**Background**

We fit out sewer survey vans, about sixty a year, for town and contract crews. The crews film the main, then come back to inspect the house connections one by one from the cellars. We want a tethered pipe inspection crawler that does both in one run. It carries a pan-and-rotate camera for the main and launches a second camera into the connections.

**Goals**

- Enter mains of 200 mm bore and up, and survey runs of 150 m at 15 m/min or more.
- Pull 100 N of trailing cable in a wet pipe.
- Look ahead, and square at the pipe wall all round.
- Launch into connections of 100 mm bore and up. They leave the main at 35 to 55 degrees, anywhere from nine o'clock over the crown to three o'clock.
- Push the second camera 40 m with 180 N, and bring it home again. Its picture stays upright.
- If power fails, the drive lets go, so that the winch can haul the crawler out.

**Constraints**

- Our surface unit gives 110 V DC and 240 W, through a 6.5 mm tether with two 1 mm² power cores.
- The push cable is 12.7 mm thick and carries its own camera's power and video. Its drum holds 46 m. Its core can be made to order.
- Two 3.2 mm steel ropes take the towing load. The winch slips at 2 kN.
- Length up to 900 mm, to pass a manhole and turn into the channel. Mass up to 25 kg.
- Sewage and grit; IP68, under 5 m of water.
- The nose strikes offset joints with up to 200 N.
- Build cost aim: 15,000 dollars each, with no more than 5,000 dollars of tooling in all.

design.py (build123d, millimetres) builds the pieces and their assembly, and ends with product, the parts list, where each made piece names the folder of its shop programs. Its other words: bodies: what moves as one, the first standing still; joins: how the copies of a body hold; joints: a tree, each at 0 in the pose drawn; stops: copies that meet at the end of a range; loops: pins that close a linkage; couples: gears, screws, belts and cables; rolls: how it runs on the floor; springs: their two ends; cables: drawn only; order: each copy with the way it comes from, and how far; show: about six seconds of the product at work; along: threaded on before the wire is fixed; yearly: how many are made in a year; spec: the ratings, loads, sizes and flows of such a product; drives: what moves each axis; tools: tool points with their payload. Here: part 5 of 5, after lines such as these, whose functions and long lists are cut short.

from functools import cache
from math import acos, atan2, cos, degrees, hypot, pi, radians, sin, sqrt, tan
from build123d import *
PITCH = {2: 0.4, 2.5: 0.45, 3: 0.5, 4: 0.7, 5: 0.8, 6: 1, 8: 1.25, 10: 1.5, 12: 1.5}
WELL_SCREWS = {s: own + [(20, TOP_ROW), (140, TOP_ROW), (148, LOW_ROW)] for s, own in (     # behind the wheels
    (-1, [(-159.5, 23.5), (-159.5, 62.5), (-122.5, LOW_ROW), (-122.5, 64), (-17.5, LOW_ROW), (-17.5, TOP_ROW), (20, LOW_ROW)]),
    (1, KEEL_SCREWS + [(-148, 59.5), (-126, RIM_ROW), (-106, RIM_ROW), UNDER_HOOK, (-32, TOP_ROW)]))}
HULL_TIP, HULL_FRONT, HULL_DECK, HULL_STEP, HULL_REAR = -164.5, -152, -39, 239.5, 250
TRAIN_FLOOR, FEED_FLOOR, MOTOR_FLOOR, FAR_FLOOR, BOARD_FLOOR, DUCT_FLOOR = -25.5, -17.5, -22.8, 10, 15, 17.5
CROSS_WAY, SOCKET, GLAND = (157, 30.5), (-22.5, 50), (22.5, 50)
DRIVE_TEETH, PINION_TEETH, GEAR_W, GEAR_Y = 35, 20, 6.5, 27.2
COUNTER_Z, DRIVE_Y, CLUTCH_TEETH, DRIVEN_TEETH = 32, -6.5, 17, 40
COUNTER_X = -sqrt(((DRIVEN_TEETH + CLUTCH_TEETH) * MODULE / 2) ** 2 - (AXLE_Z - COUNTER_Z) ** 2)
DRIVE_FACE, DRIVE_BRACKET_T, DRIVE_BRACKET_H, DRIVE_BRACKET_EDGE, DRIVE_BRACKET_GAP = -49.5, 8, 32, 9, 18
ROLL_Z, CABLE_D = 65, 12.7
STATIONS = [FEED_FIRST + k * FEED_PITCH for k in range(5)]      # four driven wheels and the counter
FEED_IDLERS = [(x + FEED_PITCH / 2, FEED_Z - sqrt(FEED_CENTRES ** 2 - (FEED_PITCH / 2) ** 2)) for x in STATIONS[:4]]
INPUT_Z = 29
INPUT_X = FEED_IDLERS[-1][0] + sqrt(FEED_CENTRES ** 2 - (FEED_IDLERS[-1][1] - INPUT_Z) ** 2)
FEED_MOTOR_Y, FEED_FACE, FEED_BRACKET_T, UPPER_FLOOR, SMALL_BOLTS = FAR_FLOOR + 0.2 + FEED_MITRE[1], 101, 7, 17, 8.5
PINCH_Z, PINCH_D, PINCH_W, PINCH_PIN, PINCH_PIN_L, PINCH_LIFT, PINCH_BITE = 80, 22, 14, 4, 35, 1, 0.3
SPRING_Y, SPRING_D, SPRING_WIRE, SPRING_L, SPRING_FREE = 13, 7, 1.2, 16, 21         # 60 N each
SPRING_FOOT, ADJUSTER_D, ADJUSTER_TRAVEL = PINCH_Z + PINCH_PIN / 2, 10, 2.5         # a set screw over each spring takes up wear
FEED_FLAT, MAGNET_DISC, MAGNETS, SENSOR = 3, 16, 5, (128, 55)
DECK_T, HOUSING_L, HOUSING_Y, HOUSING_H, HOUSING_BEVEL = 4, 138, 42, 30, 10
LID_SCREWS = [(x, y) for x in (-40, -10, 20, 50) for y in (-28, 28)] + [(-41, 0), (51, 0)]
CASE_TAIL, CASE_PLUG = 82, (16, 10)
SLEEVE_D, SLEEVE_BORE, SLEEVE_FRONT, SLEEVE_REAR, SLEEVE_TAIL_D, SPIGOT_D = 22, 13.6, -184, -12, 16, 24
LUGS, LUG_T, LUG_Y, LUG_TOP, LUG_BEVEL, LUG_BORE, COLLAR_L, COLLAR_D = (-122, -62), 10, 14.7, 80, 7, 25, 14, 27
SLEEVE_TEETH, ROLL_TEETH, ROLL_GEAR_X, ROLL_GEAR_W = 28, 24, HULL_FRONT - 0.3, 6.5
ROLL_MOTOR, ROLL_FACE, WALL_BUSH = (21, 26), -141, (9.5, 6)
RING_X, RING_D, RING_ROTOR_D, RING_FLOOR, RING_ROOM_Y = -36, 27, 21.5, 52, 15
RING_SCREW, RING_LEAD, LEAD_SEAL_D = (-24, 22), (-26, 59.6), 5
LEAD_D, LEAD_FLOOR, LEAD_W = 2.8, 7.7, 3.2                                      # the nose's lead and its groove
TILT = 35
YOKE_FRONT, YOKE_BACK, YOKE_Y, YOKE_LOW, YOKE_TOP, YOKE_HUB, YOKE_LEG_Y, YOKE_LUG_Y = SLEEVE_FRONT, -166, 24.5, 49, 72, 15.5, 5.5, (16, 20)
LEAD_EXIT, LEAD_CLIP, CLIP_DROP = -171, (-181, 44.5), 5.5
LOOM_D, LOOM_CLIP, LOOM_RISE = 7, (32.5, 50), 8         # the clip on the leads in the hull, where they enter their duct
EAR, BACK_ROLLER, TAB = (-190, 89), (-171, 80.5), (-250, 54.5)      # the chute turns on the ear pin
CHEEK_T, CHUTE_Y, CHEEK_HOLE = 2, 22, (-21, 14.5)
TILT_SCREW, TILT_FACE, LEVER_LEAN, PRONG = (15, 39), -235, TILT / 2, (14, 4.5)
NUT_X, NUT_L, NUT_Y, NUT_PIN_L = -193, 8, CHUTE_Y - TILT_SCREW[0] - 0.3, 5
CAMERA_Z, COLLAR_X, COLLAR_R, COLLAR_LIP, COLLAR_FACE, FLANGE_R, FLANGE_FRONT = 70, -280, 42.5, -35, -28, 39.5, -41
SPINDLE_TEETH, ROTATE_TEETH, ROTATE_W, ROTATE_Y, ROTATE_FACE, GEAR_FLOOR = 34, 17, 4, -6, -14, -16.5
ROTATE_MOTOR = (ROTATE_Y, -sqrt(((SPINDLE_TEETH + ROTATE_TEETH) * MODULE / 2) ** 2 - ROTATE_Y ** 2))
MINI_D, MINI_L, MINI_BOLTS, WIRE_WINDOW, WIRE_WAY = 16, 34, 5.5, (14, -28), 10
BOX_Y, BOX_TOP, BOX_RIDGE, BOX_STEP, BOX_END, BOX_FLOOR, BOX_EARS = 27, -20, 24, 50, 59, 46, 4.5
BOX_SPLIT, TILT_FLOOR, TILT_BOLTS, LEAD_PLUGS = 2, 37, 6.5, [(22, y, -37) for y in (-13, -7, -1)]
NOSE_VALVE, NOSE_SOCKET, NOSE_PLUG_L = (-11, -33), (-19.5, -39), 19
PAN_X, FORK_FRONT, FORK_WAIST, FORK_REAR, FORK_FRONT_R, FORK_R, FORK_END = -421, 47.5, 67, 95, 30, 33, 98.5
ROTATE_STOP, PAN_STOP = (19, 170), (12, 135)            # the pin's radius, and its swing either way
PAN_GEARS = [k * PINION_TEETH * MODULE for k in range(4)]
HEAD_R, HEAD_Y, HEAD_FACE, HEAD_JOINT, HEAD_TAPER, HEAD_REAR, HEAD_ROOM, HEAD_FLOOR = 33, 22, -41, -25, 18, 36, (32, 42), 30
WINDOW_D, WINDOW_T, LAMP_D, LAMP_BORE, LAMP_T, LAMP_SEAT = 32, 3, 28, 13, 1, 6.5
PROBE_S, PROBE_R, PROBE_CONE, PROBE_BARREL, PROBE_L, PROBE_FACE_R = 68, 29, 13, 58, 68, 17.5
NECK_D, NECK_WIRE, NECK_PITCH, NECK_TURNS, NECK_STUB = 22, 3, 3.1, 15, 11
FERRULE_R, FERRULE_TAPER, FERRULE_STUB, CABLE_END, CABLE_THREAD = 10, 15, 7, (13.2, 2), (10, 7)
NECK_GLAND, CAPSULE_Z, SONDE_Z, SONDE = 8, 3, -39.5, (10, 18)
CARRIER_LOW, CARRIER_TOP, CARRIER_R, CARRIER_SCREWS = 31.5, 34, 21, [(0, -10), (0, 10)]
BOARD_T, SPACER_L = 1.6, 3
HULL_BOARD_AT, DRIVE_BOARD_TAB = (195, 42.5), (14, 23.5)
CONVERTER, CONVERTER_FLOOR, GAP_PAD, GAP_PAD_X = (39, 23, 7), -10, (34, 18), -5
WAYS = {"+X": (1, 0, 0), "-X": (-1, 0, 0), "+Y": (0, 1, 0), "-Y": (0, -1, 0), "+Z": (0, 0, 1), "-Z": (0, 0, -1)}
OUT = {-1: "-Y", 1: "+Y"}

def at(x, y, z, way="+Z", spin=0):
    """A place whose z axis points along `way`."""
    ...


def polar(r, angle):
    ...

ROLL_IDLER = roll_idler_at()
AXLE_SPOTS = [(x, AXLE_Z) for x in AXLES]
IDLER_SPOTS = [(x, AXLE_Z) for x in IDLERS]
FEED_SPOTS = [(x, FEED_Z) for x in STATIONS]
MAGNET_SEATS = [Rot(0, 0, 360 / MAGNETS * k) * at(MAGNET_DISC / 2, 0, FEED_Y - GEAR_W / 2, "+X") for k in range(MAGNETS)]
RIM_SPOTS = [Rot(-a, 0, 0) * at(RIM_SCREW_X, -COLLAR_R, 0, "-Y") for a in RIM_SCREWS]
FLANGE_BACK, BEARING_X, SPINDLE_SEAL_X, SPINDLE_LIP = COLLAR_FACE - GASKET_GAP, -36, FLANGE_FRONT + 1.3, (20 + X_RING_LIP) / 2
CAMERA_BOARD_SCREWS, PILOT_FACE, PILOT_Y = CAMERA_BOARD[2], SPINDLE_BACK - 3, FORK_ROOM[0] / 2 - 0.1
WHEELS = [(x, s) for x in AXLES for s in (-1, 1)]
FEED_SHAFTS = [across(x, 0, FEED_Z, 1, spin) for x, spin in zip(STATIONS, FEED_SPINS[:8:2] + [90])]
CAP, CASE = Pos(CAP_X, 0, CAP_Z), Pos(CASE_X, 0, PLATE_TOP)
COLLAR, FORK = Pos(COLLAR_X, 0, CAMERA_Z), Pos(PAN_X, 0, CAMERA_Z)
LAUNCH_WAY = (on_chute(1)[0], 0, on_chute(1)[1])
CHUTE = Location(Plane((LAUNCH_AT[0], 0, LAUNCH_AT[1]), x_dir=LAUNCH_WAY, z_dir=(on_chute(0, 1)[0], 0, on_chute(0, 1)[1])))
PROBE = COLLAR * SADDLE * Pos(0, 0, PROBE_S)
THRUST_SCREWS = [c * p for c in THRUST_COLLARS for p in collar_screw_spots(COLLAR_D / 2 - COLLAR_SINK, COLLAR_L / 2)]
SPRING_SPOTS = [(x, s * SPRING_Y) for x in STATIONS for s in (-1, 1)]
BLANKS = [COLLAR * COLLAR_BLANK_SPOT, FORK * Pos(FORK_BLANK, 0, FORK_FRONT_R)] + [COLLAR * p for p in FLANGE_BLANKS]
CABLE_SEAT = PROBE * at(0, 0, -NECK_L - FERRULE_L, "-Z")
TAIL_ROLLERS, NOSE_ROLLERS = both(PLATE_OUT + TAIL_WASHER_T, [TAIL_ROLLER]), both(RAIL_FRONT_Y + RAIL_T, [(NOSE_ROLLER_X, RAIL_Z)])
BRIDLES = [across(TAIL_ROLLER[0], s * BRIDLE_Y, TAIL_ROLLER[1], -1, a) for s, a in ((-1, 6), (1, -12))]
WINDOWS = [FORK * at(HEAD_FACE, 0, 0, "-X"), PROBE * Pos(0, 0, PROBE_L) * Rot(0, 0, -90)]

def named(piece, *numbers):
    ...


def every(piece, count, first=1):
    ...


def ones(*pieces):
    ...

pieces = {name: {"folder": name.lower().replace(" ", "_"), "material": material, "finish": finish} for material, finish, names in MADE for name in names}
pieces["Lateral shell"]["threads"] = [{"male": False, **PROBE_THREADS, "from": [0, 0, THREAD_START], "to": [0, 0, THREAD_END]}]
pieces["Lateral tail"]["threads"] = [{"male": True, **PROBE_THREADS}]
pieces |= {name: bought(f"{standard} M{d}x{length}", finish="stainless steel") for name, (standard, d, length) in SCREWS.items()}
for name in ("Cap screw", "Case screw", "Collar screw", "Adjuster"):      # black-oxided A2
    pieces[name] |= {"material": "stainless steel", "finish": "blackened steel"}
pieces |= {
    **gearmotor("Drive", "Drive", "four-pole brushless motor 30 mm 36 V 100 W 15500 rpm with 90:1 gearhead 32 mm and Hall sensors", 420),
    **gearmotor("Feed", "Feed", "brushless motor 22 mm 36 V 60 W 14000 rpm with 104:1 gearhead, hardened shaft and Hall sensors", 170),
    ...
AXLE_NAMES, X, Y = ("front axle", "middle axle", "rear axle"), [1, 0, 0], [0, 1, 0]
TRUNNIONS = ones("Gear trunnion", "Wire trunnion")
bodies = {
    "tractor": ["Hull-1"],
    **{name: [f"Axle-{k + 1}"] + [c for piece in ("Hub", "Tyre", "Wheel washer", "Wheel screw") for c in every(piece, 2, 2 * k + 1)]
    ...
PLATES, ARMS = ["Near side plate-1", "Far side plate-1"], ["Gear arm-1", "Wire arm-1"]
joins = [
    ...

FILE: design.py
    # Press fits that run wet are also set with retaining compound
    *[[*ones(a, b), "press"] for a, b in (("Countershaft bush", "Far side plate"), ("Lead seal", "Hull"), ("Stay bush", "Stay"),
                                          ("Pinion bush", "Roll case"), ("Ear pin", "Near arm"), ("Ear pin", "Far arm"), ("Rotate gear", "Fork spindle"))],
    *[[c, "Head body-1", "press"] for c in TRUNNIONS],
    *[[f"{piece}-{k + 1}", seat[k] if isinstance(seat, list) else seat, "press"] for k in range(2) for piece, seat in (
        ("Nut pin", "Tilt nut-1"), ("Spindle bearing outer ring", "Bearing flange-1"), ("Spindle bearing inner ring", "Fork spindle-1"), ("Pan pin", ARMS[0]),
        ("Pan bearing outer ring", ARMS), ("Pan bearing inner ring", TRUNNIONS), ("Level bearing inner ring", "Camera carrier-1"))]]


def hinge(body, on, point, axis, name=None, **more):
    return {"name": name or body, "type": "hinge", "on": on, "moves": body, "at": list(point), "axis": list(axis), **more}


def on_y(body, point, on="tractor", y=0):
    return hinge(body, on, (point[0], y, point[1]), Y)


FEED_REACH, CLEAR_FEED = 46000, 45
joints = [
    *[on_y(name, p) for name, p in zip(AXLE_NAMES, AXLE_SPOTS)],
    *[on_y(f"drive idler {k + 1}", p, y=-30) for k, p in enumerate(IDLER_SPOTS)],
    on_y("countershaft", (COUNTER_X, COUNTER_Z)), hinge("drive rotor", "tractor", (DRIVE_FACE, DRIVE_Y, COUNTER_Z), X),
    *[on_y(f"feed wheel {k + 1}", p) for k, p in enumerate(FEED_SPOTS[:4])], on_y("counter wheel", FEED_SPOTS[4]),
    *[on_y(f"feed idler {k + 1}", p, y=-21) for k, p in enumerate(FEED_IDLERS)],
    on_y("feed input", (INPUT_X, INPUT_Z)), hinge("feed rotor", "tractor", (FEED_FACE, FEED_MOTOR_Y, INPUT_Z), X),
    # Each pin rides on the push cable, under its two springs; without a cable it sinks through the deck onto the hull
    *[{"name": f"pinch {k + 1}", "type": "slide", "on": "tractor", "moves": f"roller pin {k + 1}", "at": [x, 0, PINCH_Z], "axis": [0, 0, 1],
       "range": [-DECK_T, PINCH_LIFT], "holds_by": "load"} for k, x in enumerate(STATIONS)],
    *[on_y(f"pressure roller {k + 1}", (x, PINCH_Z), f"roller pin {k + 1}") for k, x in enumerate(STATIONS)],
    # In a 200 mm main the wheels ride up on the walls, and the nose rolls 105 degrees either way, past three and nine o'clock, before the parked head
    # meets the wall; a full turn in a pipe takes the larger wheels. The slip ring lets it turn on without end; the range is one turn
    hinge("nose", "tractor", (LUGS[0], 0, ROLL_Z), X, "nose roll", range=[-180, 180]),
    hinge("roll idler", "tractor", (ROLL_GEAR_X, *ROLL_IDLER), X), hinge("roll rotor", "tractor", (ROLL_FACE, *ROLL_MOTOR), X),
    *[hinge(f"guide roller {k + 1}", "tractor" if k < 2 else "nose", p.position, Y) for k, p in enumerate(TAIL_ROLLERS + NOSE_ROLLERS)],
    on_y("ear roller", EAR, "nose"), on_y("back roller", BACK_ROLLER, "nose"),
    # At its lowest the chute lays the head in the collar's saddle, 30 degrees above the roll axis; it rises to 65
    # once the ferrule is fed out past its lip. Between its lip and the two rollers the cable bends to R 210 at 30 degrees, R 110 at 45 and R 70 at 65,
    # where the chute takes 5 N m. A solid glass rod would not last there: the cable's core is seven stranded rods of 1.2 mm, strained 0.9 % at most
    hinge("chute", "nose", (EAR[0], 0, EAR[1]), Y, "chute tilt", range=[0, TILT], after={"feed": CLEAR_FEED}),
    {"name": "tilt nut", "type": "slide", "on": "nose", "moves": "tilt nut", "at": [NUT_X, *TILT_SCREW], "axis": [-1, 0, 0]},
    hinge("tilt screw", "nose", (TILT_FACE, *TILT_SCREW), X),
    # Only the first half metre stands out straight; beyond it the push cable bends and the lateral pipe carries the head
    {"name": "feed", "type": "slide", "on": "chute", "moves": "lateral head", "at": list(CHUTE.position), "axis": list(LAUNCH_WAY), "range": [0, FEED_REACH], "comes_out": True},
    hinge("lateral camera", "lateral head", (PROBE * Pos(0, 0, 24)).position, LAUNCH_WAY, "levelling", holds_by="load"),
    hinge("fork", "nose", (COLLAR_X + BEARING_X, 0, CAMERA_Z), X, "camera rotate", range=[-ROTATE_STOP[1], ROTATE_STOP[1]]),
    hinge("rotate rotor", "nose", (COLLAR * Pos(ROTATE_FACE, *ROTATE_MOTOR)).position, X),
    hinge("camera head", "fork", FORK.position, Y, "camera pan", range=[-PAN_STOP[1], PAN_STOP[1]]),
    *[on_y(name, (PAN_X + x, CAMERA_Z), "fork", -33) for name, x in zip(("pan idler 1", "pan idler 2", "pan rotor"), PAN_GEARS[1:])]]


def train(*stages):
    """Couples along a train; each stage is (joint, the copy that is driven, ratio[, the copy that drives the next])."""
    return [{"follows": b[0], "drive": a[0], "ratio": b[2], "between": [b[1], a[-1] if len(a) > 3 else a[1]]} for a, b in zip(stages, stages[1:])]


idlers = lambda *numbers: [(f"drive idler {k}", f"Drive idler-{k}", -1) for k in numbers]
FEED_R = 10.5      # where the teeth grip the jacket
couples = [
    *train(("middle axle", "Axle gear-2", 1), *idlers(3, 2, 1), ("front axle", "Axle gear-1", -1)),
    *train(("middle axle", "Axle gear-2", 1), *idlers(4, 5, 6), ("rear axle", "Axle gear-3", -1)),
    *train(("middle axle", "Driven gear-1", 1), ("countershaft", "Clutch pinion-1", -DRIVEN_TEETH / CLUTCH_TEETH, "Drive mitre-2"), ("drive rotor", "Drive mitre-1", 1)),
    *[{"follows": wheel, "drive": "feed", "ratio": -degrees(1 / FEED_R), "cable": True} for wheel in ("feed wheel 1", "counter wheel")],
    *train(*[stage for k in range(1, 5) for stage in ((f"feed wheel {k}", f"Feed shaft-{k}", -1), (f"feed idler {k}", f"Feed idler-{k}", -1))],
           ("feed input", "Input shaft-1", -1, "Feed mitre-2"), ("feed rotor", "Feed mitre-1", -1)),
    *train(("nose roll", "Roll sleeve-1", 1), ("roll idler", "Roll idler-1", -SLEEVE_TEETH / ROLL_TEETH), ("roll rotor", "Roll pinion-1", -ROLL_TEETH / PINION_TEETH)),
    *train(("tilt nut", "Tilt nut-1", 1), ("tilt screw", "Tilt screw-1", 360 / PITCH[6])),
    *train(("camera rotate", "Rotate gear-1", 1), ("rotate rotor", "Rotate pinion-1", -SPINDLE_TEETH / ROTATE_TEETH)),
    *train(("camera pan", "Pan gear-1", 1), ("pan idler 1", "Pan idler-1", -1), ("pan idler 2", "Pan idler-2", -1), ("pan rotor", "Pan pinion-1", -1))]


def put(copies, way=None, travel=40, **more):
    step = {"put": ones(copies) if isinstance(copies, str) else copies, **more}
    return step | ({"from": list(WAYS[way] if isinstance(way, str) else way), "travel": travel} if way else {})


def group(name, steps, way=None, travel=40, **more):
    """Built aside, then put in as one."""
    return [{"group": name, "steps": steps}, put([f"@{name}"], way, travel, **more)]


def sides(piece, count, first=1, travel=30):
    """Half of the copies from the near side, the others from the far side."""
    return [put(every(piece, count // 2, first + k * count // 2), OUT[s], travel) for k, s in enumerate((-1, 1))]


def motor(piece):
    return ones(f"{piece} motor", f"{piece} motor shaft")


def board(name, first, count, way):
    return [put(every("Board spacer", count, first), way), put(name, way), put(every("Board screw", count, first), way)]


def bearing(name, k, way):
    return put([f"{name} bearing outer ring-{k}", f"{name} bearing inner ring-{k}"], way, 30)


def side_plate(k, steps):
    s, inward = (-1, 1)[k], OUT[(1, -1)[k]]
    return group(PLATES[k][:-2].lower(), [put([PLATES[k]]), put(named("Axle bush", k + 1, k + 3, k + 5), inward), *steps], OUT[s], 60)


BACK_WAY, NEAR_WELLS = [-c for c in LAUNCH_WAY], len(WELL_SCREWS[-1])
SLOT_WAY = [sin(radians(LEVER_LEAN)), 0, -cos(radians(LEVER_LEAN))]
radial = lambda copies, places, travel=20: [put([c], list((p * Pos(0, 0, 1)).position - p.position), travel) for c, p in zip(copies, places)]
head_steps = [
    put("Head body"), put("Gear trunnion", "-Y"), put("Wire trunnion", "+Y"), put(["Stop pin-2"], "+Y"), put("Zoom camera", "-X", 80), put(every("Zoom screw", 2), "+X"),
    put("Bezel gasket", "-X"), *group("bezel", [put("Bezel"), put("Lamp ring", "-X"), put("Window", "-X")], "-X"), put(every("Bezel screw", 4), "-X")]
# The spindle closes the fork last: the head's and the pan motor's leads are then plugged to its board, and the board's three leads hang out through its bore
fork_steps = [
    put("Fork body"), put(["Blanking screw-2"], "+Z"), *sides("Fork dowel", 4), *sides("Arm gasket", 2),
    *group("wire arm", [put("Wire arm"), put(["Pan seal-2"], "-Y")], "+Y"), put(every("Fork screw", 4, 5), "+Y"),
    *group("camera head", head_steps, "-Y", 90),
    *group("gear arm", [put("Gear arm"), put("Pan seal", "+Y"), put(every("Pan pin", 2), "-Y"), put(motor("Pan"), "+Y"), put(every("Pan motor screw", 2), "-Y")], "-Y", 60),
    put(every("Fork screw", 4), "-Y"), bearing("Pan", 1, "-Y"), bearing("Pan", 2, "+Y"),
    *[put([c], "-Y") for c in ("Pan gear-1", "Pan idler-1", "Pan idler-2", "Pan pinion-1")], *sides("Cover gasket", 2), *sides("Arm cover", 2), *sides("Cover screw", 22),
    put("Spindle gasket", "+X"), *group("spindle", [put("Fork spindle"), put("Stop pin", "+X"), *board("Camera board", 13, 2, "-X")], "+X"), put(every("Spindle screw", 4), "+X"),
    *group("flange", [put("Bearing flange"), *radial(every("Blanking screw", 6, 3), BLANKS[2:]), put("Spindle seal", "-X")], "+X"),
    bearing("Spindle", 1, "+X"), bearing("Spindle", 2, "+X"), put("Rotate gear", "+X")]
nose_steps = [
    put("Collar"), *radial(ones("Blanking screw"), BLANKS), put(motor("Rotate"), "+X"), put(every("Rotate motor screw", 2), "-X"), put("Rotate pinion", "-X"),
    put("Collar gasket", "-X"), *group("fork", fork_steps, "-X"), put(every("Flange screw", 4), "-X"), *radial(every("Rim screw", 8), RIM_SPOTS),
    *group("box", [put("Nose box"), put(["Motor seal-2"], "-X", 60), put(ones("Tilt motor", "Tilt screw"), "-X", 100), put(every("Tilt motor screw", 2), "+X"), put("Box O-ring", "-X"),
                   put("Nose valve", "+X"), put(ones("Nose socket", "Nose plug"), "+X"), put(every("Lead plug", 3), "-X"), put("Rating plate", "-Y")], "+X"),
    put(every("Box screw", 4), "+X", 70), *group("nut", [put("Tilt nut"), *sides("Nut pin", 2)], "+X"),
    *group("stay", [put("Stay"), put("Stay bush", "+X")], "+X"),
    *group("arms", [put("Near arm"), put("Arm tie", "+Y"), put("Far arm", "+Y"), *sides("Tab screw", 2)], "+Z", 90), put(every("Arm foot screw", 2), "+X", 12),
    # At the bench the rotor's lead is threaded under the gear, potted in its groove below the journal, and given its plug
    *group("yoke", [put("Yoke"), put("Roll sleeve", "+X"), put("Slip ring rotor", "+X"), put("Lead clip", "-Y"), put("Lead clip screw", "-Y"),
                    *group("back roller", [put("Back roller bush"), put("Back roller", "+Y")], "+Z"), put("Back roller screw", "-Y", 50)], "+X", 50),
    *sides("Arm screw", 4),
    *group("sled", [put("Sled floor"), put("Sled rail", "-Y"), put(every("Rail screw", 5), "-Y"), put(every("Rear rail screw", 2), "-Y"),
                    put(ones("Nose bar", "Sled tie"), "+Y"), put(every("Front rail screw", 2), "-Y"), put(["Sled rail-2"], "+Y"), put(every("Rail screw", 5, 6), "+Y"),
                    put(every("Rear rail screw", 2, 3), "+Y"), put(every("Front rail screw", 2, 3), "+Y"),
                    *sides("Roller bush", 2, 3), *sides("Guide roller", 2, 3), *sides("Roller screw", 2, 3)], "-Z"), put(every("Sled screw", 4) + every("Stay screw", 2), "-Z"),
    # The chute's prongs slide down over the nut's pins
    *group("chute", [put("Chute"), put("Tilt lever", "-Y"), put(every("Lever screw", 2), "-Y"), put("Near cheek", "-Y"), put("Far cheek", "+Y"), *sides("Cheek screw", 4)],
           [-SLOT_WAY[0], 0, -SLOT_WAY[2]], 80), put("Ear roller", "+Z"), put(every("Ear washer", 2), "+Z"), put(every("Ear spacer", 2), "+Z"), put("Ear pin", "+Y", 60)]
lateral_steps = [
    put("Lateral tail"), put(ones("Capsule stator", "Capsule rotor"), LAUNCH_WAY),
    *group("carrier", [put("Camera carrier"), put(ones("Levelling weight", "Lateral camera"), LAUNCH_WAY), put(every("Carrier screw", 4), BACK_WAY),
                       put("Bearing keeper", BACK_WAY), bearing("Level", 2, BACK_WAY), bearing("Level", 1, BACK_WAY), put(["Lamp ring-2"], LAUNCH_WAY)], LAUNCH_WAY),
    put(every("Keeper screw", 2), LAUNCH_WAY),
    put(every("O-ring", 2), LAUNCH_WAY, 70),
    *group("shell", [put("Lateral shell"), put(["Window-2"], LAUNCH_WAY), put("Window ring", LAUNCH_WAY)], LAUNCH_WAY, 60),
    put("Neck gland", BACK_WAY), put("Neck spring", BACK_WAY), put("Beacon coil", BACK_WAY), put("Ferrule", BACK_WAY), put("Cable end", BACK_WAY)]
order = [
    put("Hull"), *sides("Plate dowel", 4), put(every("Bracket dowel", 2), "+Y"), put(["Bracket dowel-3"], "-Y"), put(every("Roll case dowel", 2), "-X"),
    put("Lug bush", "-X", 50), put(["Lug bush-2"], path=[[-2 * LUG_T, 0, 0], [0, 0, 40]]),
    # Feed train
    put(every("Tip bush", 5), "-Y", 50), put(every("Feed seal", 5), "-Y"), put(every("Feed bush", 5), "-Y"),
    put(every("Feed wheel", 5), "+Z"), put(every("Feed shaft", 4), "-Y", 60), put("Input shaft", "-Y", 60),
    *group("counter", [put("Counter shaft"), *radial(every("Magnet", MAGNETS), [FEED_SHAFTS[4] * p for p in MAGNET_SEATS])], "-Y", 60),
    *radial(every("Wheel set screw", 5), [p * at(0, 0, 0, "+X") for p in FEED_SHAFTS], 30),
    *[step for k in range(1, 5) for step in group(f"feed idler {k}", [put([f"Feed idler-{k}"]), put([f"Idler bush-{k}"], "-Y")], "-Y")],
    put(every("Idler stud", 4, 7), "-Y"), put("Hall sensor", "-Y"), put("Sensor screw", "-Y"), put(["Feed mitre-2"], "+Y"),
    *group("feed motor", [put("Feed bracket"), put("Needle bearing", "+X"), put(motor("Feed"), "-X"), put(every("Feed motor screw", 2), "+X"), put("Feed mitre", "+X")], "+Y"),
    put(every("Feed bracket screw", 2), "+Y"),
    # Wheel and roll drives
    *group("drive motor", [put("Drive bracket"), put("Drive bush", "+X"), put(every("Bracket dowel", 2, 4), "+Y"), put(motor("Drive"), "-X"),
                           put(every("Drive motor screw", 4), "+X"), put("Drive mitre", "+X")], "+Y", 70),
    put(every("Drive bracket screw", 2), "-Y"),
    *group("countershaft", [put("Countershaft"), put(["Drive mitre-2"], "+Y"), put(ones("Clutch coil", "Clutch rotor", "Clutch armature"), "+Y"),
                            put("Clutch pinion", "+Y")], "+Y", 70), put("Anchor screw", "+Y"),
    put("Motor seal", "-X"), put("Wall bush", "-X"), put(motor("Roll"), path=[[21, 0, 0], [0, 40, 0]]), put(every("Roll motor screw", 2), "-X"), put("Roll pinion", "-X"),
    *group("roll idler", [put("Roll idler"), put(["Idler bush-5"], "-X")], "-X"), put(["Idler stud-11"], "-X"),
    *group("roll case", [put("Roll case"), put("Pinion bush", "+X")], "-X"), put(every("Roll case screw", 3), "-X"), put("Roll back", "+Z"), put(every("Roll back screw", 2), "+X", 12),
    # Boards and fittings
    put("Converter", "-Y"), *board("Power board", 1, 4, "-Y"), put("Gap pad", "+Y"), *board("Drive board", 5, 4, "+Y"), put("Lead seal", "+Y"),
    put(ones("Tether socket", "Tether plug"), "+X"), put("Gland", "+X"), put("Tail valve", "+Z"),
    # The leads are laid in their duct, clipped and covered before the driven gear goes on
    put("Slip ring stator", "+Z"), put(["Anchor screw-2"], "+Z"), put("Loom clip", "+Y"), put(["Lead clip screw-2"], "+Y"), put("Lead guard", "+Y"), put(every("Guard screw", 2), "+Y"),
    # Axles, side plates and bridle
    *[step for k in (1, 2, 3) for step in group(f"axle {k}", [put([f"Axle-{k}"]), put([f"Clip-{k}"], "+Z"), put([f"Key-{k}"], "+X"), put([f"Axle gear-{k}"], "-Y")], "-Y", 110)],
    put("Long key", path=[[2.5, 0, 0], [0, 60, 0]]), put("Driven gear", "+Y", 50),
    put("Near O-ring", "-Y"), *side_plate(0, [*[put([f"Drive idler-{k}"], "+Y") for k in range(1, 7)], put(every("Idler stud", 6), "+Y")]),
    put(every("Plate screw", 7), "-Y"), put(every("Well screw", NEAR_WELLS), "-Y"),
    put("Far O-ring", "+Y"), *side_plate(1, [put("Countershaft bush", "-Y"), put("Channel rail", "-Y"), put(every("Channel rail screw", 3), "-Y")]),
    put(every("Plate screw", 5, 8), "+Y"), put(every("Well screw", len(WELL_SCREWS[1]), NEAR_WELLS + 1), "+Y"),
    *[put(named("Axle seal", k + 1, k + 3, k + 5), OUT[s]) for k, s in enumerate((-1, 1))],
    put("Tail spacer", "+X"), put(every("Bridle eye", 2), "+X"), put("Tail rod", "-Y", 100),
    # The nose goes in ready wired, its rotor first. The lateral head is screwed on once the push cable is through
    put(every("Thrust collar", 2), "+Z"),
    *group("nose", nose_steps, "-X", 180), *radial(every("Collar screw", 6), THRUST_SCREWS), *group("lateral head", lateral_steps, LAUNCH_WAY, 100),
    # Upper housings, skid, hooks and wheels
    put("Deck", "+Z"),
    *[step for k in range(1, 6) for step in group(f"roller {k}", [put([f"Pressure roller-{k}"]), put([f"Pinch bush-{k}"], "+Y"), put([f"Roller pin-{k}"], "+Y")], "+Z")],
    put("Feed cap", "+Z"), put(every("Cap screw", 8), "+Z"),
    *group("control case", [put("Control case"), *board("Control board", 9, 4, "-Z"), put(["Gland-2"], "+X"), put("Lid gasket", "-Z"), put("Case lid", "-Z"),
                            put(every("Lid screw", len(LID_SCREWS)), "-Z")], "+Z"), put(every("Case screw", 8), "+Z"),
    put(every("Pressure spring", 10), "+Z"), put(every("Adjuster", 10), "+Z"),
    put(every("Skid spacer", 2), "+Z"), put("Top skid", "+Z"), put(every("Front skid screw", 2) + every("Rear skid screw", 2), "+Z"),
    *sides("Hook", 2), *sides("Hook screw", 8), *sides("Tail washer", 2), *sides("Roller bush", 2), *sides("Guide roller", 2), *sides("Roller screw", 2),
    *[step for k, (_, s) in enumerate(WHEELS, 1) for step in (
        put([f"Thrust washer-{k}"], OUT[s]), *group(f"wheel {k}", [put([f"Hub-{k}"]), put([f"Tyre-{k}"], OUT[s])], OUT[s]),
        put([f"Wheel washer-{k}"], OUT[s]), put([f"Wheel screw-{k}"], OUT[s]))]]


def cable(d, finish, *runs, heading=None):
    """A cable through runs of (body, point, point, ...); at each point it heads from the point before to the next, at the first along `heading` if given."""
    stations = [(body, Vector(p)) for body, *points in runs for p in points]
    around = zip(stations[:1] + stations, stations, stations[1:] + stations[-1:])
    through = [[body, list(p), list(((p - a).normalized() + (b - p).normalized() if a != p != b else b - a).normalized())] for (_, a), (body, p), (_, b) in around]
    through[0][2] = heading or through[0][2]
    return {"d": d, "finish": finish, "through": through}


def on(place, *points):
    return [(place * Pos(*p)).position for p in points]


def far_way(y, z):
    """From the drive board forward, over the feed bracket's shelf."""
    return (150, y - 0.5, z), (125, y, z), (95, y, z)


def in_duct(dy, dz):
    """Through the loom's clip, and along the duct behind the guard."""
    y, z = UPPER_FLOOR + 0.8 + LOOM_D / 2 + dy, LOOM_CLIP[1] + LOOM_RISE + dz
    return (LOOM_CLIP[0] + 12, y, z), (LOOM_CLIP[0] + 4, y, z), (LOOM_CLIP[0] - 4, y, z), (10, y - 0.1, z + 0.3), (-12, y - 0.1, z + 0.3)


def nose_way(k):
    """From in-line plug k in the nose box, through the collar's window and the fork's spindle."""
    (x, y, z), (a, b) = LEAD_PLUGS[k], polar(2, 180 + 120 * k)
    start = [(x - 6, y, z), (x - 10.1, y + 2, z + 0.8), (4.2, 6.1 + a, b - 32.3)]
    return on(COLLAR, *start, *[(x, y + a, z + b) for x, y, z in ((-1.8, 14.1, -27.4), (-12.8, 12.6, -22), (-12.9, 2.8, -10.1), (-15.3, 0.9, -3.5), (-24, 0, 0))])


def to_plug(k, *points):
    """To the back of in-line plug k."""
    x, y, z = LEAD_PLUGS[k]
    return cable(2, "black rubber", ("nose", *on(COLLAR, *points, (x + 6, y, z))))


def bend(x, z, r, angles):
    """Points of the push cable on a bend that is level at (x, z), and curves up if r is positive."""
    return [(x + abs(r) * sin(radians(a)), 0, z + r * (1 - cos(radians(a)))) for a in angles]


def half_circle(x, a, b, way):
    """From a to b, both (y, z), bulging from x along x (way 1) or against it."""
    r = hypot(a[0] - b[0], a[1] - b[1]) / 2
    return [(x + way * r * sin(t), *[u + (v - u) * (1 - cos(t)) / 2 for u, v in zip(a, b)]) for t in map(radians, range(0, 181, 30))]


def board_end(k, y, z):
    """Through the hole in the camera board, and back to a socket on its front."""
    way = polar(2, 180 + 120 * k)
    return on(FORK, (100, *way), (SOCKETS_X + 3, *way), *half_circle(SOCKETS_X - 0.5, way, (y, z), -1), (SOCKETS_X + 1.5, y, z))


CONVERTER_END, TAIL_BEND = HULL_BOARD_AT[0] + CONVERTER[0] / 2, 150
YELLOW, SOCKETS_X, GRIP = "#f2e070 plastic", PILOT_FACE - SPACER_L - BOARD_T - 3, [(x, 0, ROLL_Z) for x in STATIONS]
# Supply: the surface unit feeds 110 V DC, 2.2 A down the tether (150 m of 1 mm2 drop 12 V), isolated from earth; the socket's shell bonds the hull to the
# tether's screen. Its stop button opens that supply, which stops every drive and frees the clutch.
#   36 V rail, 5 A: tether socket > supply lead > converter > power board (fuse, clamp, bulk capacitor) > link lead > drive board.
#   12 V rail, 2 A: buck converter on the power board > link lead > drive board > case lead (control board), and 1.5 A fuse > ring lead > slip ring > nose lead.
#   5 V: regulators on the power, control and camera boards. Commands and video ride on a pair in the same cables.
# Drive motor (2.9 A rated, 3.8 A peak; MOSFETs), feed motor (1.9 A, 2.5 A), roll motor (0.2 A) and their Hall sensors: one bridge each on the drive board, by their own leads.
# While the head is fed, the controller counts two of the drive motor's Hall lines and holds the crawler with that motor; parked, it shorts its windings.
# Clutch (0.17 A): switch on the drive board, by the clutch lead. Cable counter: Hall switch, by the sensor lead to the power board and on to the controller.
# Leak watch: a gauge on the power board reads the hull's charge, and one on the camera board the nose's.
# Tilt, rotate and pan motors (0.5 A, 0.2 A, 0.2 A) and their encoders: one H-bridge each on the camera board, by six-core leads. Each is homed
# against its stop at that limit; the board's inclinometer then gives the nose's roll.
# Zoom camera and its lamp ring: 12 V from the camera board, by the head lead. Beacon, lateral camera and its lamp ring: 12 V down the push cable.
cables = [
    # Tether, bridle (3.2 mm rope, coated to 5) and push cable; each runs on to its drum, and is drawn only to behind the tail
    cable(6.5, "#e8b868 plastic", ("tractor", (HULL_REAR + 42, *SOCKET), (301, -22.5, 51), (325, -22.5, 60), (349, -22.5, 71))),
    cable(5, "#4a4e48 plastic", ("tractor", (349, -22.5, 71), (362, -22, 77), (380, -20, 85), (412, -18, 89))),
    cable(5, "#d8d4c8 plastic", ("tractor", *on(BRIDLES[0], (33, 0, 0), (42, 0, 0)), (318, -25, 40), (337, -10, 39.5), (357, 4, 35), (390, 14, 28.5), (425, 16, 24))),
    cable(5, "#d8d4c8 plastic", ("tractor", *on(BRIDLES[1], (33, 0, 0), (42, 0, 0)), (345, 22, 14), (425, 16, 5))),
    # With the head home, the stiff cable lays the ferrule flatter than the chute and the neck spring bends; the neck is drawn straight
    cable(CABLE_D, YELLOW, ("lateral head", *on(CABLE_SEAT, (0, 0, CABLE_END[1]))), ("nose", *bend(-178.3, ROLL_Z, 44, (-20, -10, -1)), (-160, 0, ROLL_Z)),
          ("tractor", (SLEEVE_REAR, 0, ROLL_Z)), ("feed wheel 1", GRIP[0]), ("tractor", *GRIP[1:4]), ("counter wheel", GRIP[4]),
          ("tractor", *bend(STATIONS[4], ROLL_Z, -TAIL_BEND, (8, 16, 24, 31.6)), *bend(270.2, 20.5, TAIL_BEND, (-24, -16, -8, 0)), (290, -0.8, 20.7), (317, -4.5, 23.5), (354, -9, 33), (387, -10, 43.5), (425, -10, 57)),
          heading=BACK_WAY),
    # Hull: supply lead, converter lead, the tether's signal lead, link lead, sensor lead and case lead
    cable(2.4, "black rubber", ("tractor", (HULL_REAR - 9, -21, 50), (235, -18.5, 50), (229, -16.6, 50), (222, -16.5, 50), (CONVERTER_END, -16, 50))),
    cable(2.4, "black rubber", ("tractor", (CONVERTER_END, -16, 46), (221, -16.5, 46), (227.5, -16.7, 46), (233, -19.3, 46), (235, -25, 46.3), (231.5, -30.3, 47.3), (224, -31.8, 50.5), (213, -27.5, 55.5))),
    cable(2, "black rubber", ("tractor", (HULL_REAR - 9, -24, 51.5), (230, -25, 54), (216, -30.5, 59), (202, -27, 56))),
    cable(3, "black rubber", ("tractor", (168, -27.5, 39), (160.5, -23, 33), (157, -13, 30), (157, 0, 30), (157, 13, 30), (160.5, 23, 34), (168, 27.5, 41))),
    cable(2, "black rubber", ("tractor", (SENSOR[0] + 5, -19.5, SENSOR[1]), (145, -21, 55), (160, -25, 52), (168, -24, 50))),
    cable(5.5, "#8a625c plastic", ("tractor", (221, 27, 44), (231, 24.5, 48), (241, *GLAND), (HULL_REAR + 10, *GLAND), (273.5, 21.5, 55), (279, 19, 67), (274.5, 17, 79),
                                 *on(CASE, (CASE_TAIL + 10, *CASE_PLUG), (CASE_TAIL + 4, *CASE_PLUG), (CASE_TAIL - 10, *CASE_PLUG), (55, 16, 10), (45, 13.8, 10), (36, 6, 11)))),
    # Hull: feed motor, drive motor, roll motor, clutch and ring leads; each motor's lead is drawn to one of its two plugs
    cable(3, "black rubber", ("tractor", (199.5, 27, 29), (190, 31.5, 39), (172, 31.5, 50), *far_way(31.5, 52), (60, 30, 50), (42, 25, 46), (34, FEED_MOTOR_Y, 39.3))),
    cable(3, "black rubber", ("tractor", (181, 25, 57.5), (170, 30.5, 57.8), *far_way(31.5, 59.3), *in_duct(1.4, 1.4), (-18, 23.9, 59.7), (-24, 28, 58.8), (-30, 31.5, 56.9), (-36, 32.3, 56.3),
                              (-48, 32.3, 56.1), (-56, 32.3, 53), (-62.5, 31.8, 46.6), (-72, 28, 44), (-100, 16, 43), (-116, 12, 42), (-123, 5.5, 41))),
    cable(2.5, "black rubber", ("tractor", (212, 25, 57.5), (198, 28, 60), (176, 26.5, 60.4), *far_way(28.5, 56), *in_duct(-1.5, -1.4), (-18, 20.6, 56.8), (-25, 24.8, 56.4), (-31, 28.4, 55.8), (-38, 29.2, 55.2),
                                (-48, 29.2, 55), (-56, 29.2, 52), (-59.5, 28.6, 45), (-61, 25, 35), (-65.5, 22, 28.3), (-73, *ROLL_MOTOR))),
    cable(2, "black rubber", ("tractor", (190, 26, 28), (184, 27.5, 38), (171, 28, 49.5), (160, 29.8, 55), *far_way(31.5, 55.5), *in_duct(1.7, -1.6), (-18, 24.3, 56.6), (-24, 29, 55.6), (-30, 32.2, 53.5),
                              (-37, 32.7, 52.8), (-49.5, 32.7, 53), (-54.5, 32.7, 51), (-56.5, 31.5, 44), (-56, 26, 38.7), (-54, 19.5, 37.5), (-49, 14.8, 37.5), (-42.4, 14, 37.5))),
    cable(LEAD_D, "black rubber", ("tractor", (155, 25, 50), (152, 24.7, 56), (145, 27, 60.5), *far_way(28, 59.5)[1:], *in_duct(-1.4, 1.4), (-17.5, 20.7, 60), (-21.8, 21.5, 60.2), (-24.9, 20.2, 59.9),
                                   (RING_LEAD[0], DUCT_FLOOR, RING_LEAD[1]), (RING_LEAD[0], 12.4, RING_LEAD[1]))),
    # Nose lead: the rotor's own flying lead, potted in epoxy in the sleeve's groove and clipped to the yoke, well inside the side plates' tips
    cable(LEAD_D, "#e0a020 plastic", ("nose", *[(x, 0, ROLL_Z - LEAD_FLOOR - 1.5) for x in (RING_X, -100, -158, -164)], (-168.5, -0.1, 54.3), (-171, -1.6, 49.5), (-172, -4.5, 44), (-174, -7, 40.3),
                                      *[(LEAD_CLIP[0] + x, -YOKE_LEG_Y - 0.9 - LEAD_D / 2, LEAD_CLIP[1] - CLIP_DROP) for x in (3.5, 0, -3.5)], (-187.5, -10, 37.7), (-188.8, -14, 35),
                                      (-190, -17.7, 32.3), *on(COLLAR, (BOX_END + 9 + NOSE_PLUG_L, *NOSE_SOCKET)))),
    # Nose socket, rotate motor and tilt motor, each to its in-line plug, and from there to the camera board
    to_plug(0, (BOX_FLOOR, *NOSE_SOCKET), (41, -18.8, -38.7), (33, -13.8, -37.2)),
    to_plug(1, (ROTATE_FACE + MINI_L, *ROTATE_MOTOR), *half_circle(31, ROTATE_MOTOR, LEAD_PLUGS[1][1:], 1)),
    to_plug(2, (13, 7.5, -31), (20, 4.6, -28.3), (26.5, 3.5, -26), *half_circle(29.5, (3.5, -25.8), LEAD_PLUGS[2][1:], 1)),
    *[cable(2, "black rubber", ("nose", *nose_way(k)), ("fork", *board_end(k, *socket))) for k, socket in enumerate(((-15, 0), (10.5, -17.5), (-10.5, -17.5)))],
    # Pan motor lead, head lead and lamp lead
    cable(2, "black rubber", ("fork", *on(FORK, (SOCKETS_X, 10.5, 17.5), (78, 9, 13), (73, 7, 4), (PAN_GEARS[-1] + 7.5, 6, 0)))),

    cable(1.2, "black rubber", ("fork", *on(FORK, (SOCKETS_X, 14, 0), (72, 15, 0), (63, 18, 0), (60, 26, 0), (57.5, 31.8, 0), (51, 33.5, 0), (30, 33.5, 0), (6, 33.7, 0), (1.5, 32.3, 0))),
          ("camera head", *on(FORK, (0, 28, 0), (0, 20, 0), (0, 12, 0)))),
    cable(1.2, "black rubber", ("camera head", *on(FORK, (-18, 0, 12.6), (-24, 0, 11.7), (HEAD_FACE + LAMP_SEAT, 0, 9.5)))),
    # Lateral head: the neck lead carries the beacon, and its 1.5 mm steel rope is the lanyard that pulls a stuck head out; on to slip ring, camera and lamp ring
    cable(4, "black rubber", ("lateral head", *on(CABLE_SEAT, (0, 0, -CABLE_THREAD[1])), *on(PROBE, (0, 0, NECK_GLAND - NECK_STUB)))),
    cable(2, "black rubber", ("lateral head", *on(PROBE, (0, 0, NECK_GLAND - NECK_STUB), (0, 0, CAPSULE_Z)))),
    cable(2, "black rubber", ("lateral camera", *on(PROBE, (0, 0, 27), (0, 0, CARRIER_TOP)))),
    cable(1.2, "black rubber", ("lateral camera", *on(PROBE, (10, 0, CARRIER_TOP + 14), (10, 0, PROBE_L - LAMP_SEAT))))]

product = {
    "name": "Six-wheel sewer crawler with lateral launch camera",
    "yearly": 60,
    "pieces": pieces, "bodies": bodies, "joins": joins, "joints": joints, "couples": couples, "cables": cables, "order": order,
    "loops": [{"between": ["chute", "tilt nut"], "type": "slot", "at": [NUT_X, CHUTE_Y + 1, TILT_SCREW[1]], "axis": Y, "along": SLOT_WAY}],
    "stops": [{"joint": joint, "at": s * swing, "between": pair} for s in (-1, 1) for joint, (_, swing), pair in (
        ("camera rotate", ROTATE_STOP, ["Stop pin-1", "Bearing flange-1"]), ("camera pan", PAN_STOP, ["Stop pin-2", "Wire arm-1"]))],
    "springs": [{"copy": f"Pressure spring-{k + 1}", "from": ["tractor", [x, y, SPRING_FOOT + SPRING_L]], "to": [f"roller pin {k // 2 + 1}", [x, y, SPRING_FOOT]]}
                for k, (x, y) in enumerate(SPRING_SPOTS)],
    "rolls": {"along": [-1, 0, 0], "wheels": [[name, f"Tyre-{2 * k + 1}", f"Tyre-{2 * k + 2}"] for k, name in enumerate(AXLE_NAMES)], "driven_by": "middle axle"},
    # Rated: the motor's torque through its gearing, less friction. Peak: at the current limit of its bridge.
    "drives": [
        {"joint": "middle axle", "by": motor("Drive"), "rated": 8, "peak": 10.5, "speed": 435},
        {"joint": "feed", "by": motor("Feed"), "rated": 220, "peak": 290, "speed": 148},
        {"joint": "nose roll", "by": motor("Roll"), "rated": 3.6, "peak": 4.2, "speed": 30},
        {"joint": "chute tilt", "by": ones("Tilt motor", "Tilt screw"), "rated": 9, "peak": 12.5, "speed": 4},
        {"joint": "camera rotate", "by": motor("Rotate"), "rated": 0.55, "peak": 0.85, "speed": 30},
        {"joint": "camera pan", "by": motor("Pan"), "rated": 0.3, "peak": 0.45, "speed": 30}],
    "tools": [{"on": "Window-2", "at": list(WINDOWS[1].position), "payload_kg": 0}, {"on": "Window-1", "at": list(WINDOWS[0].position), "payload_kg": 0}],
    "show": [{"move": {"middle axle": -200}, "seconds": 1}, {"move": {"camera pan": 80, "camera rotate": 75}, "seconds": 0.8},
             {"move": {"camera pan": -70, "camera rotate": -60}, "seconds": 0.9}, {"move": {"camera pan": 0, "camera rotate": 0}, "seconds": 0.5},
             {"move": {"feed": CLEAR_FEED}, "seconds": 0.3}, {"move": {"nose roll": -5, "chute tilt": 25}, "seconds": 0.8},
             {"move": {"feed": 200, "nose roll": 5, "levelling": -5}, "seconds": 1}, {"move": {"feed": CLEAR_FEED, "nose roll": 0, "levelling": 0}, "seconds": 0.8},
             {"move": {"chute tilt": 0}, "seconds": 0.5}, {"move": {"feed": 0}, "seconds": 0.3}],
    "spec": {"grams": 20000, "volts": 110, "watts": 240, "ip": 68}}
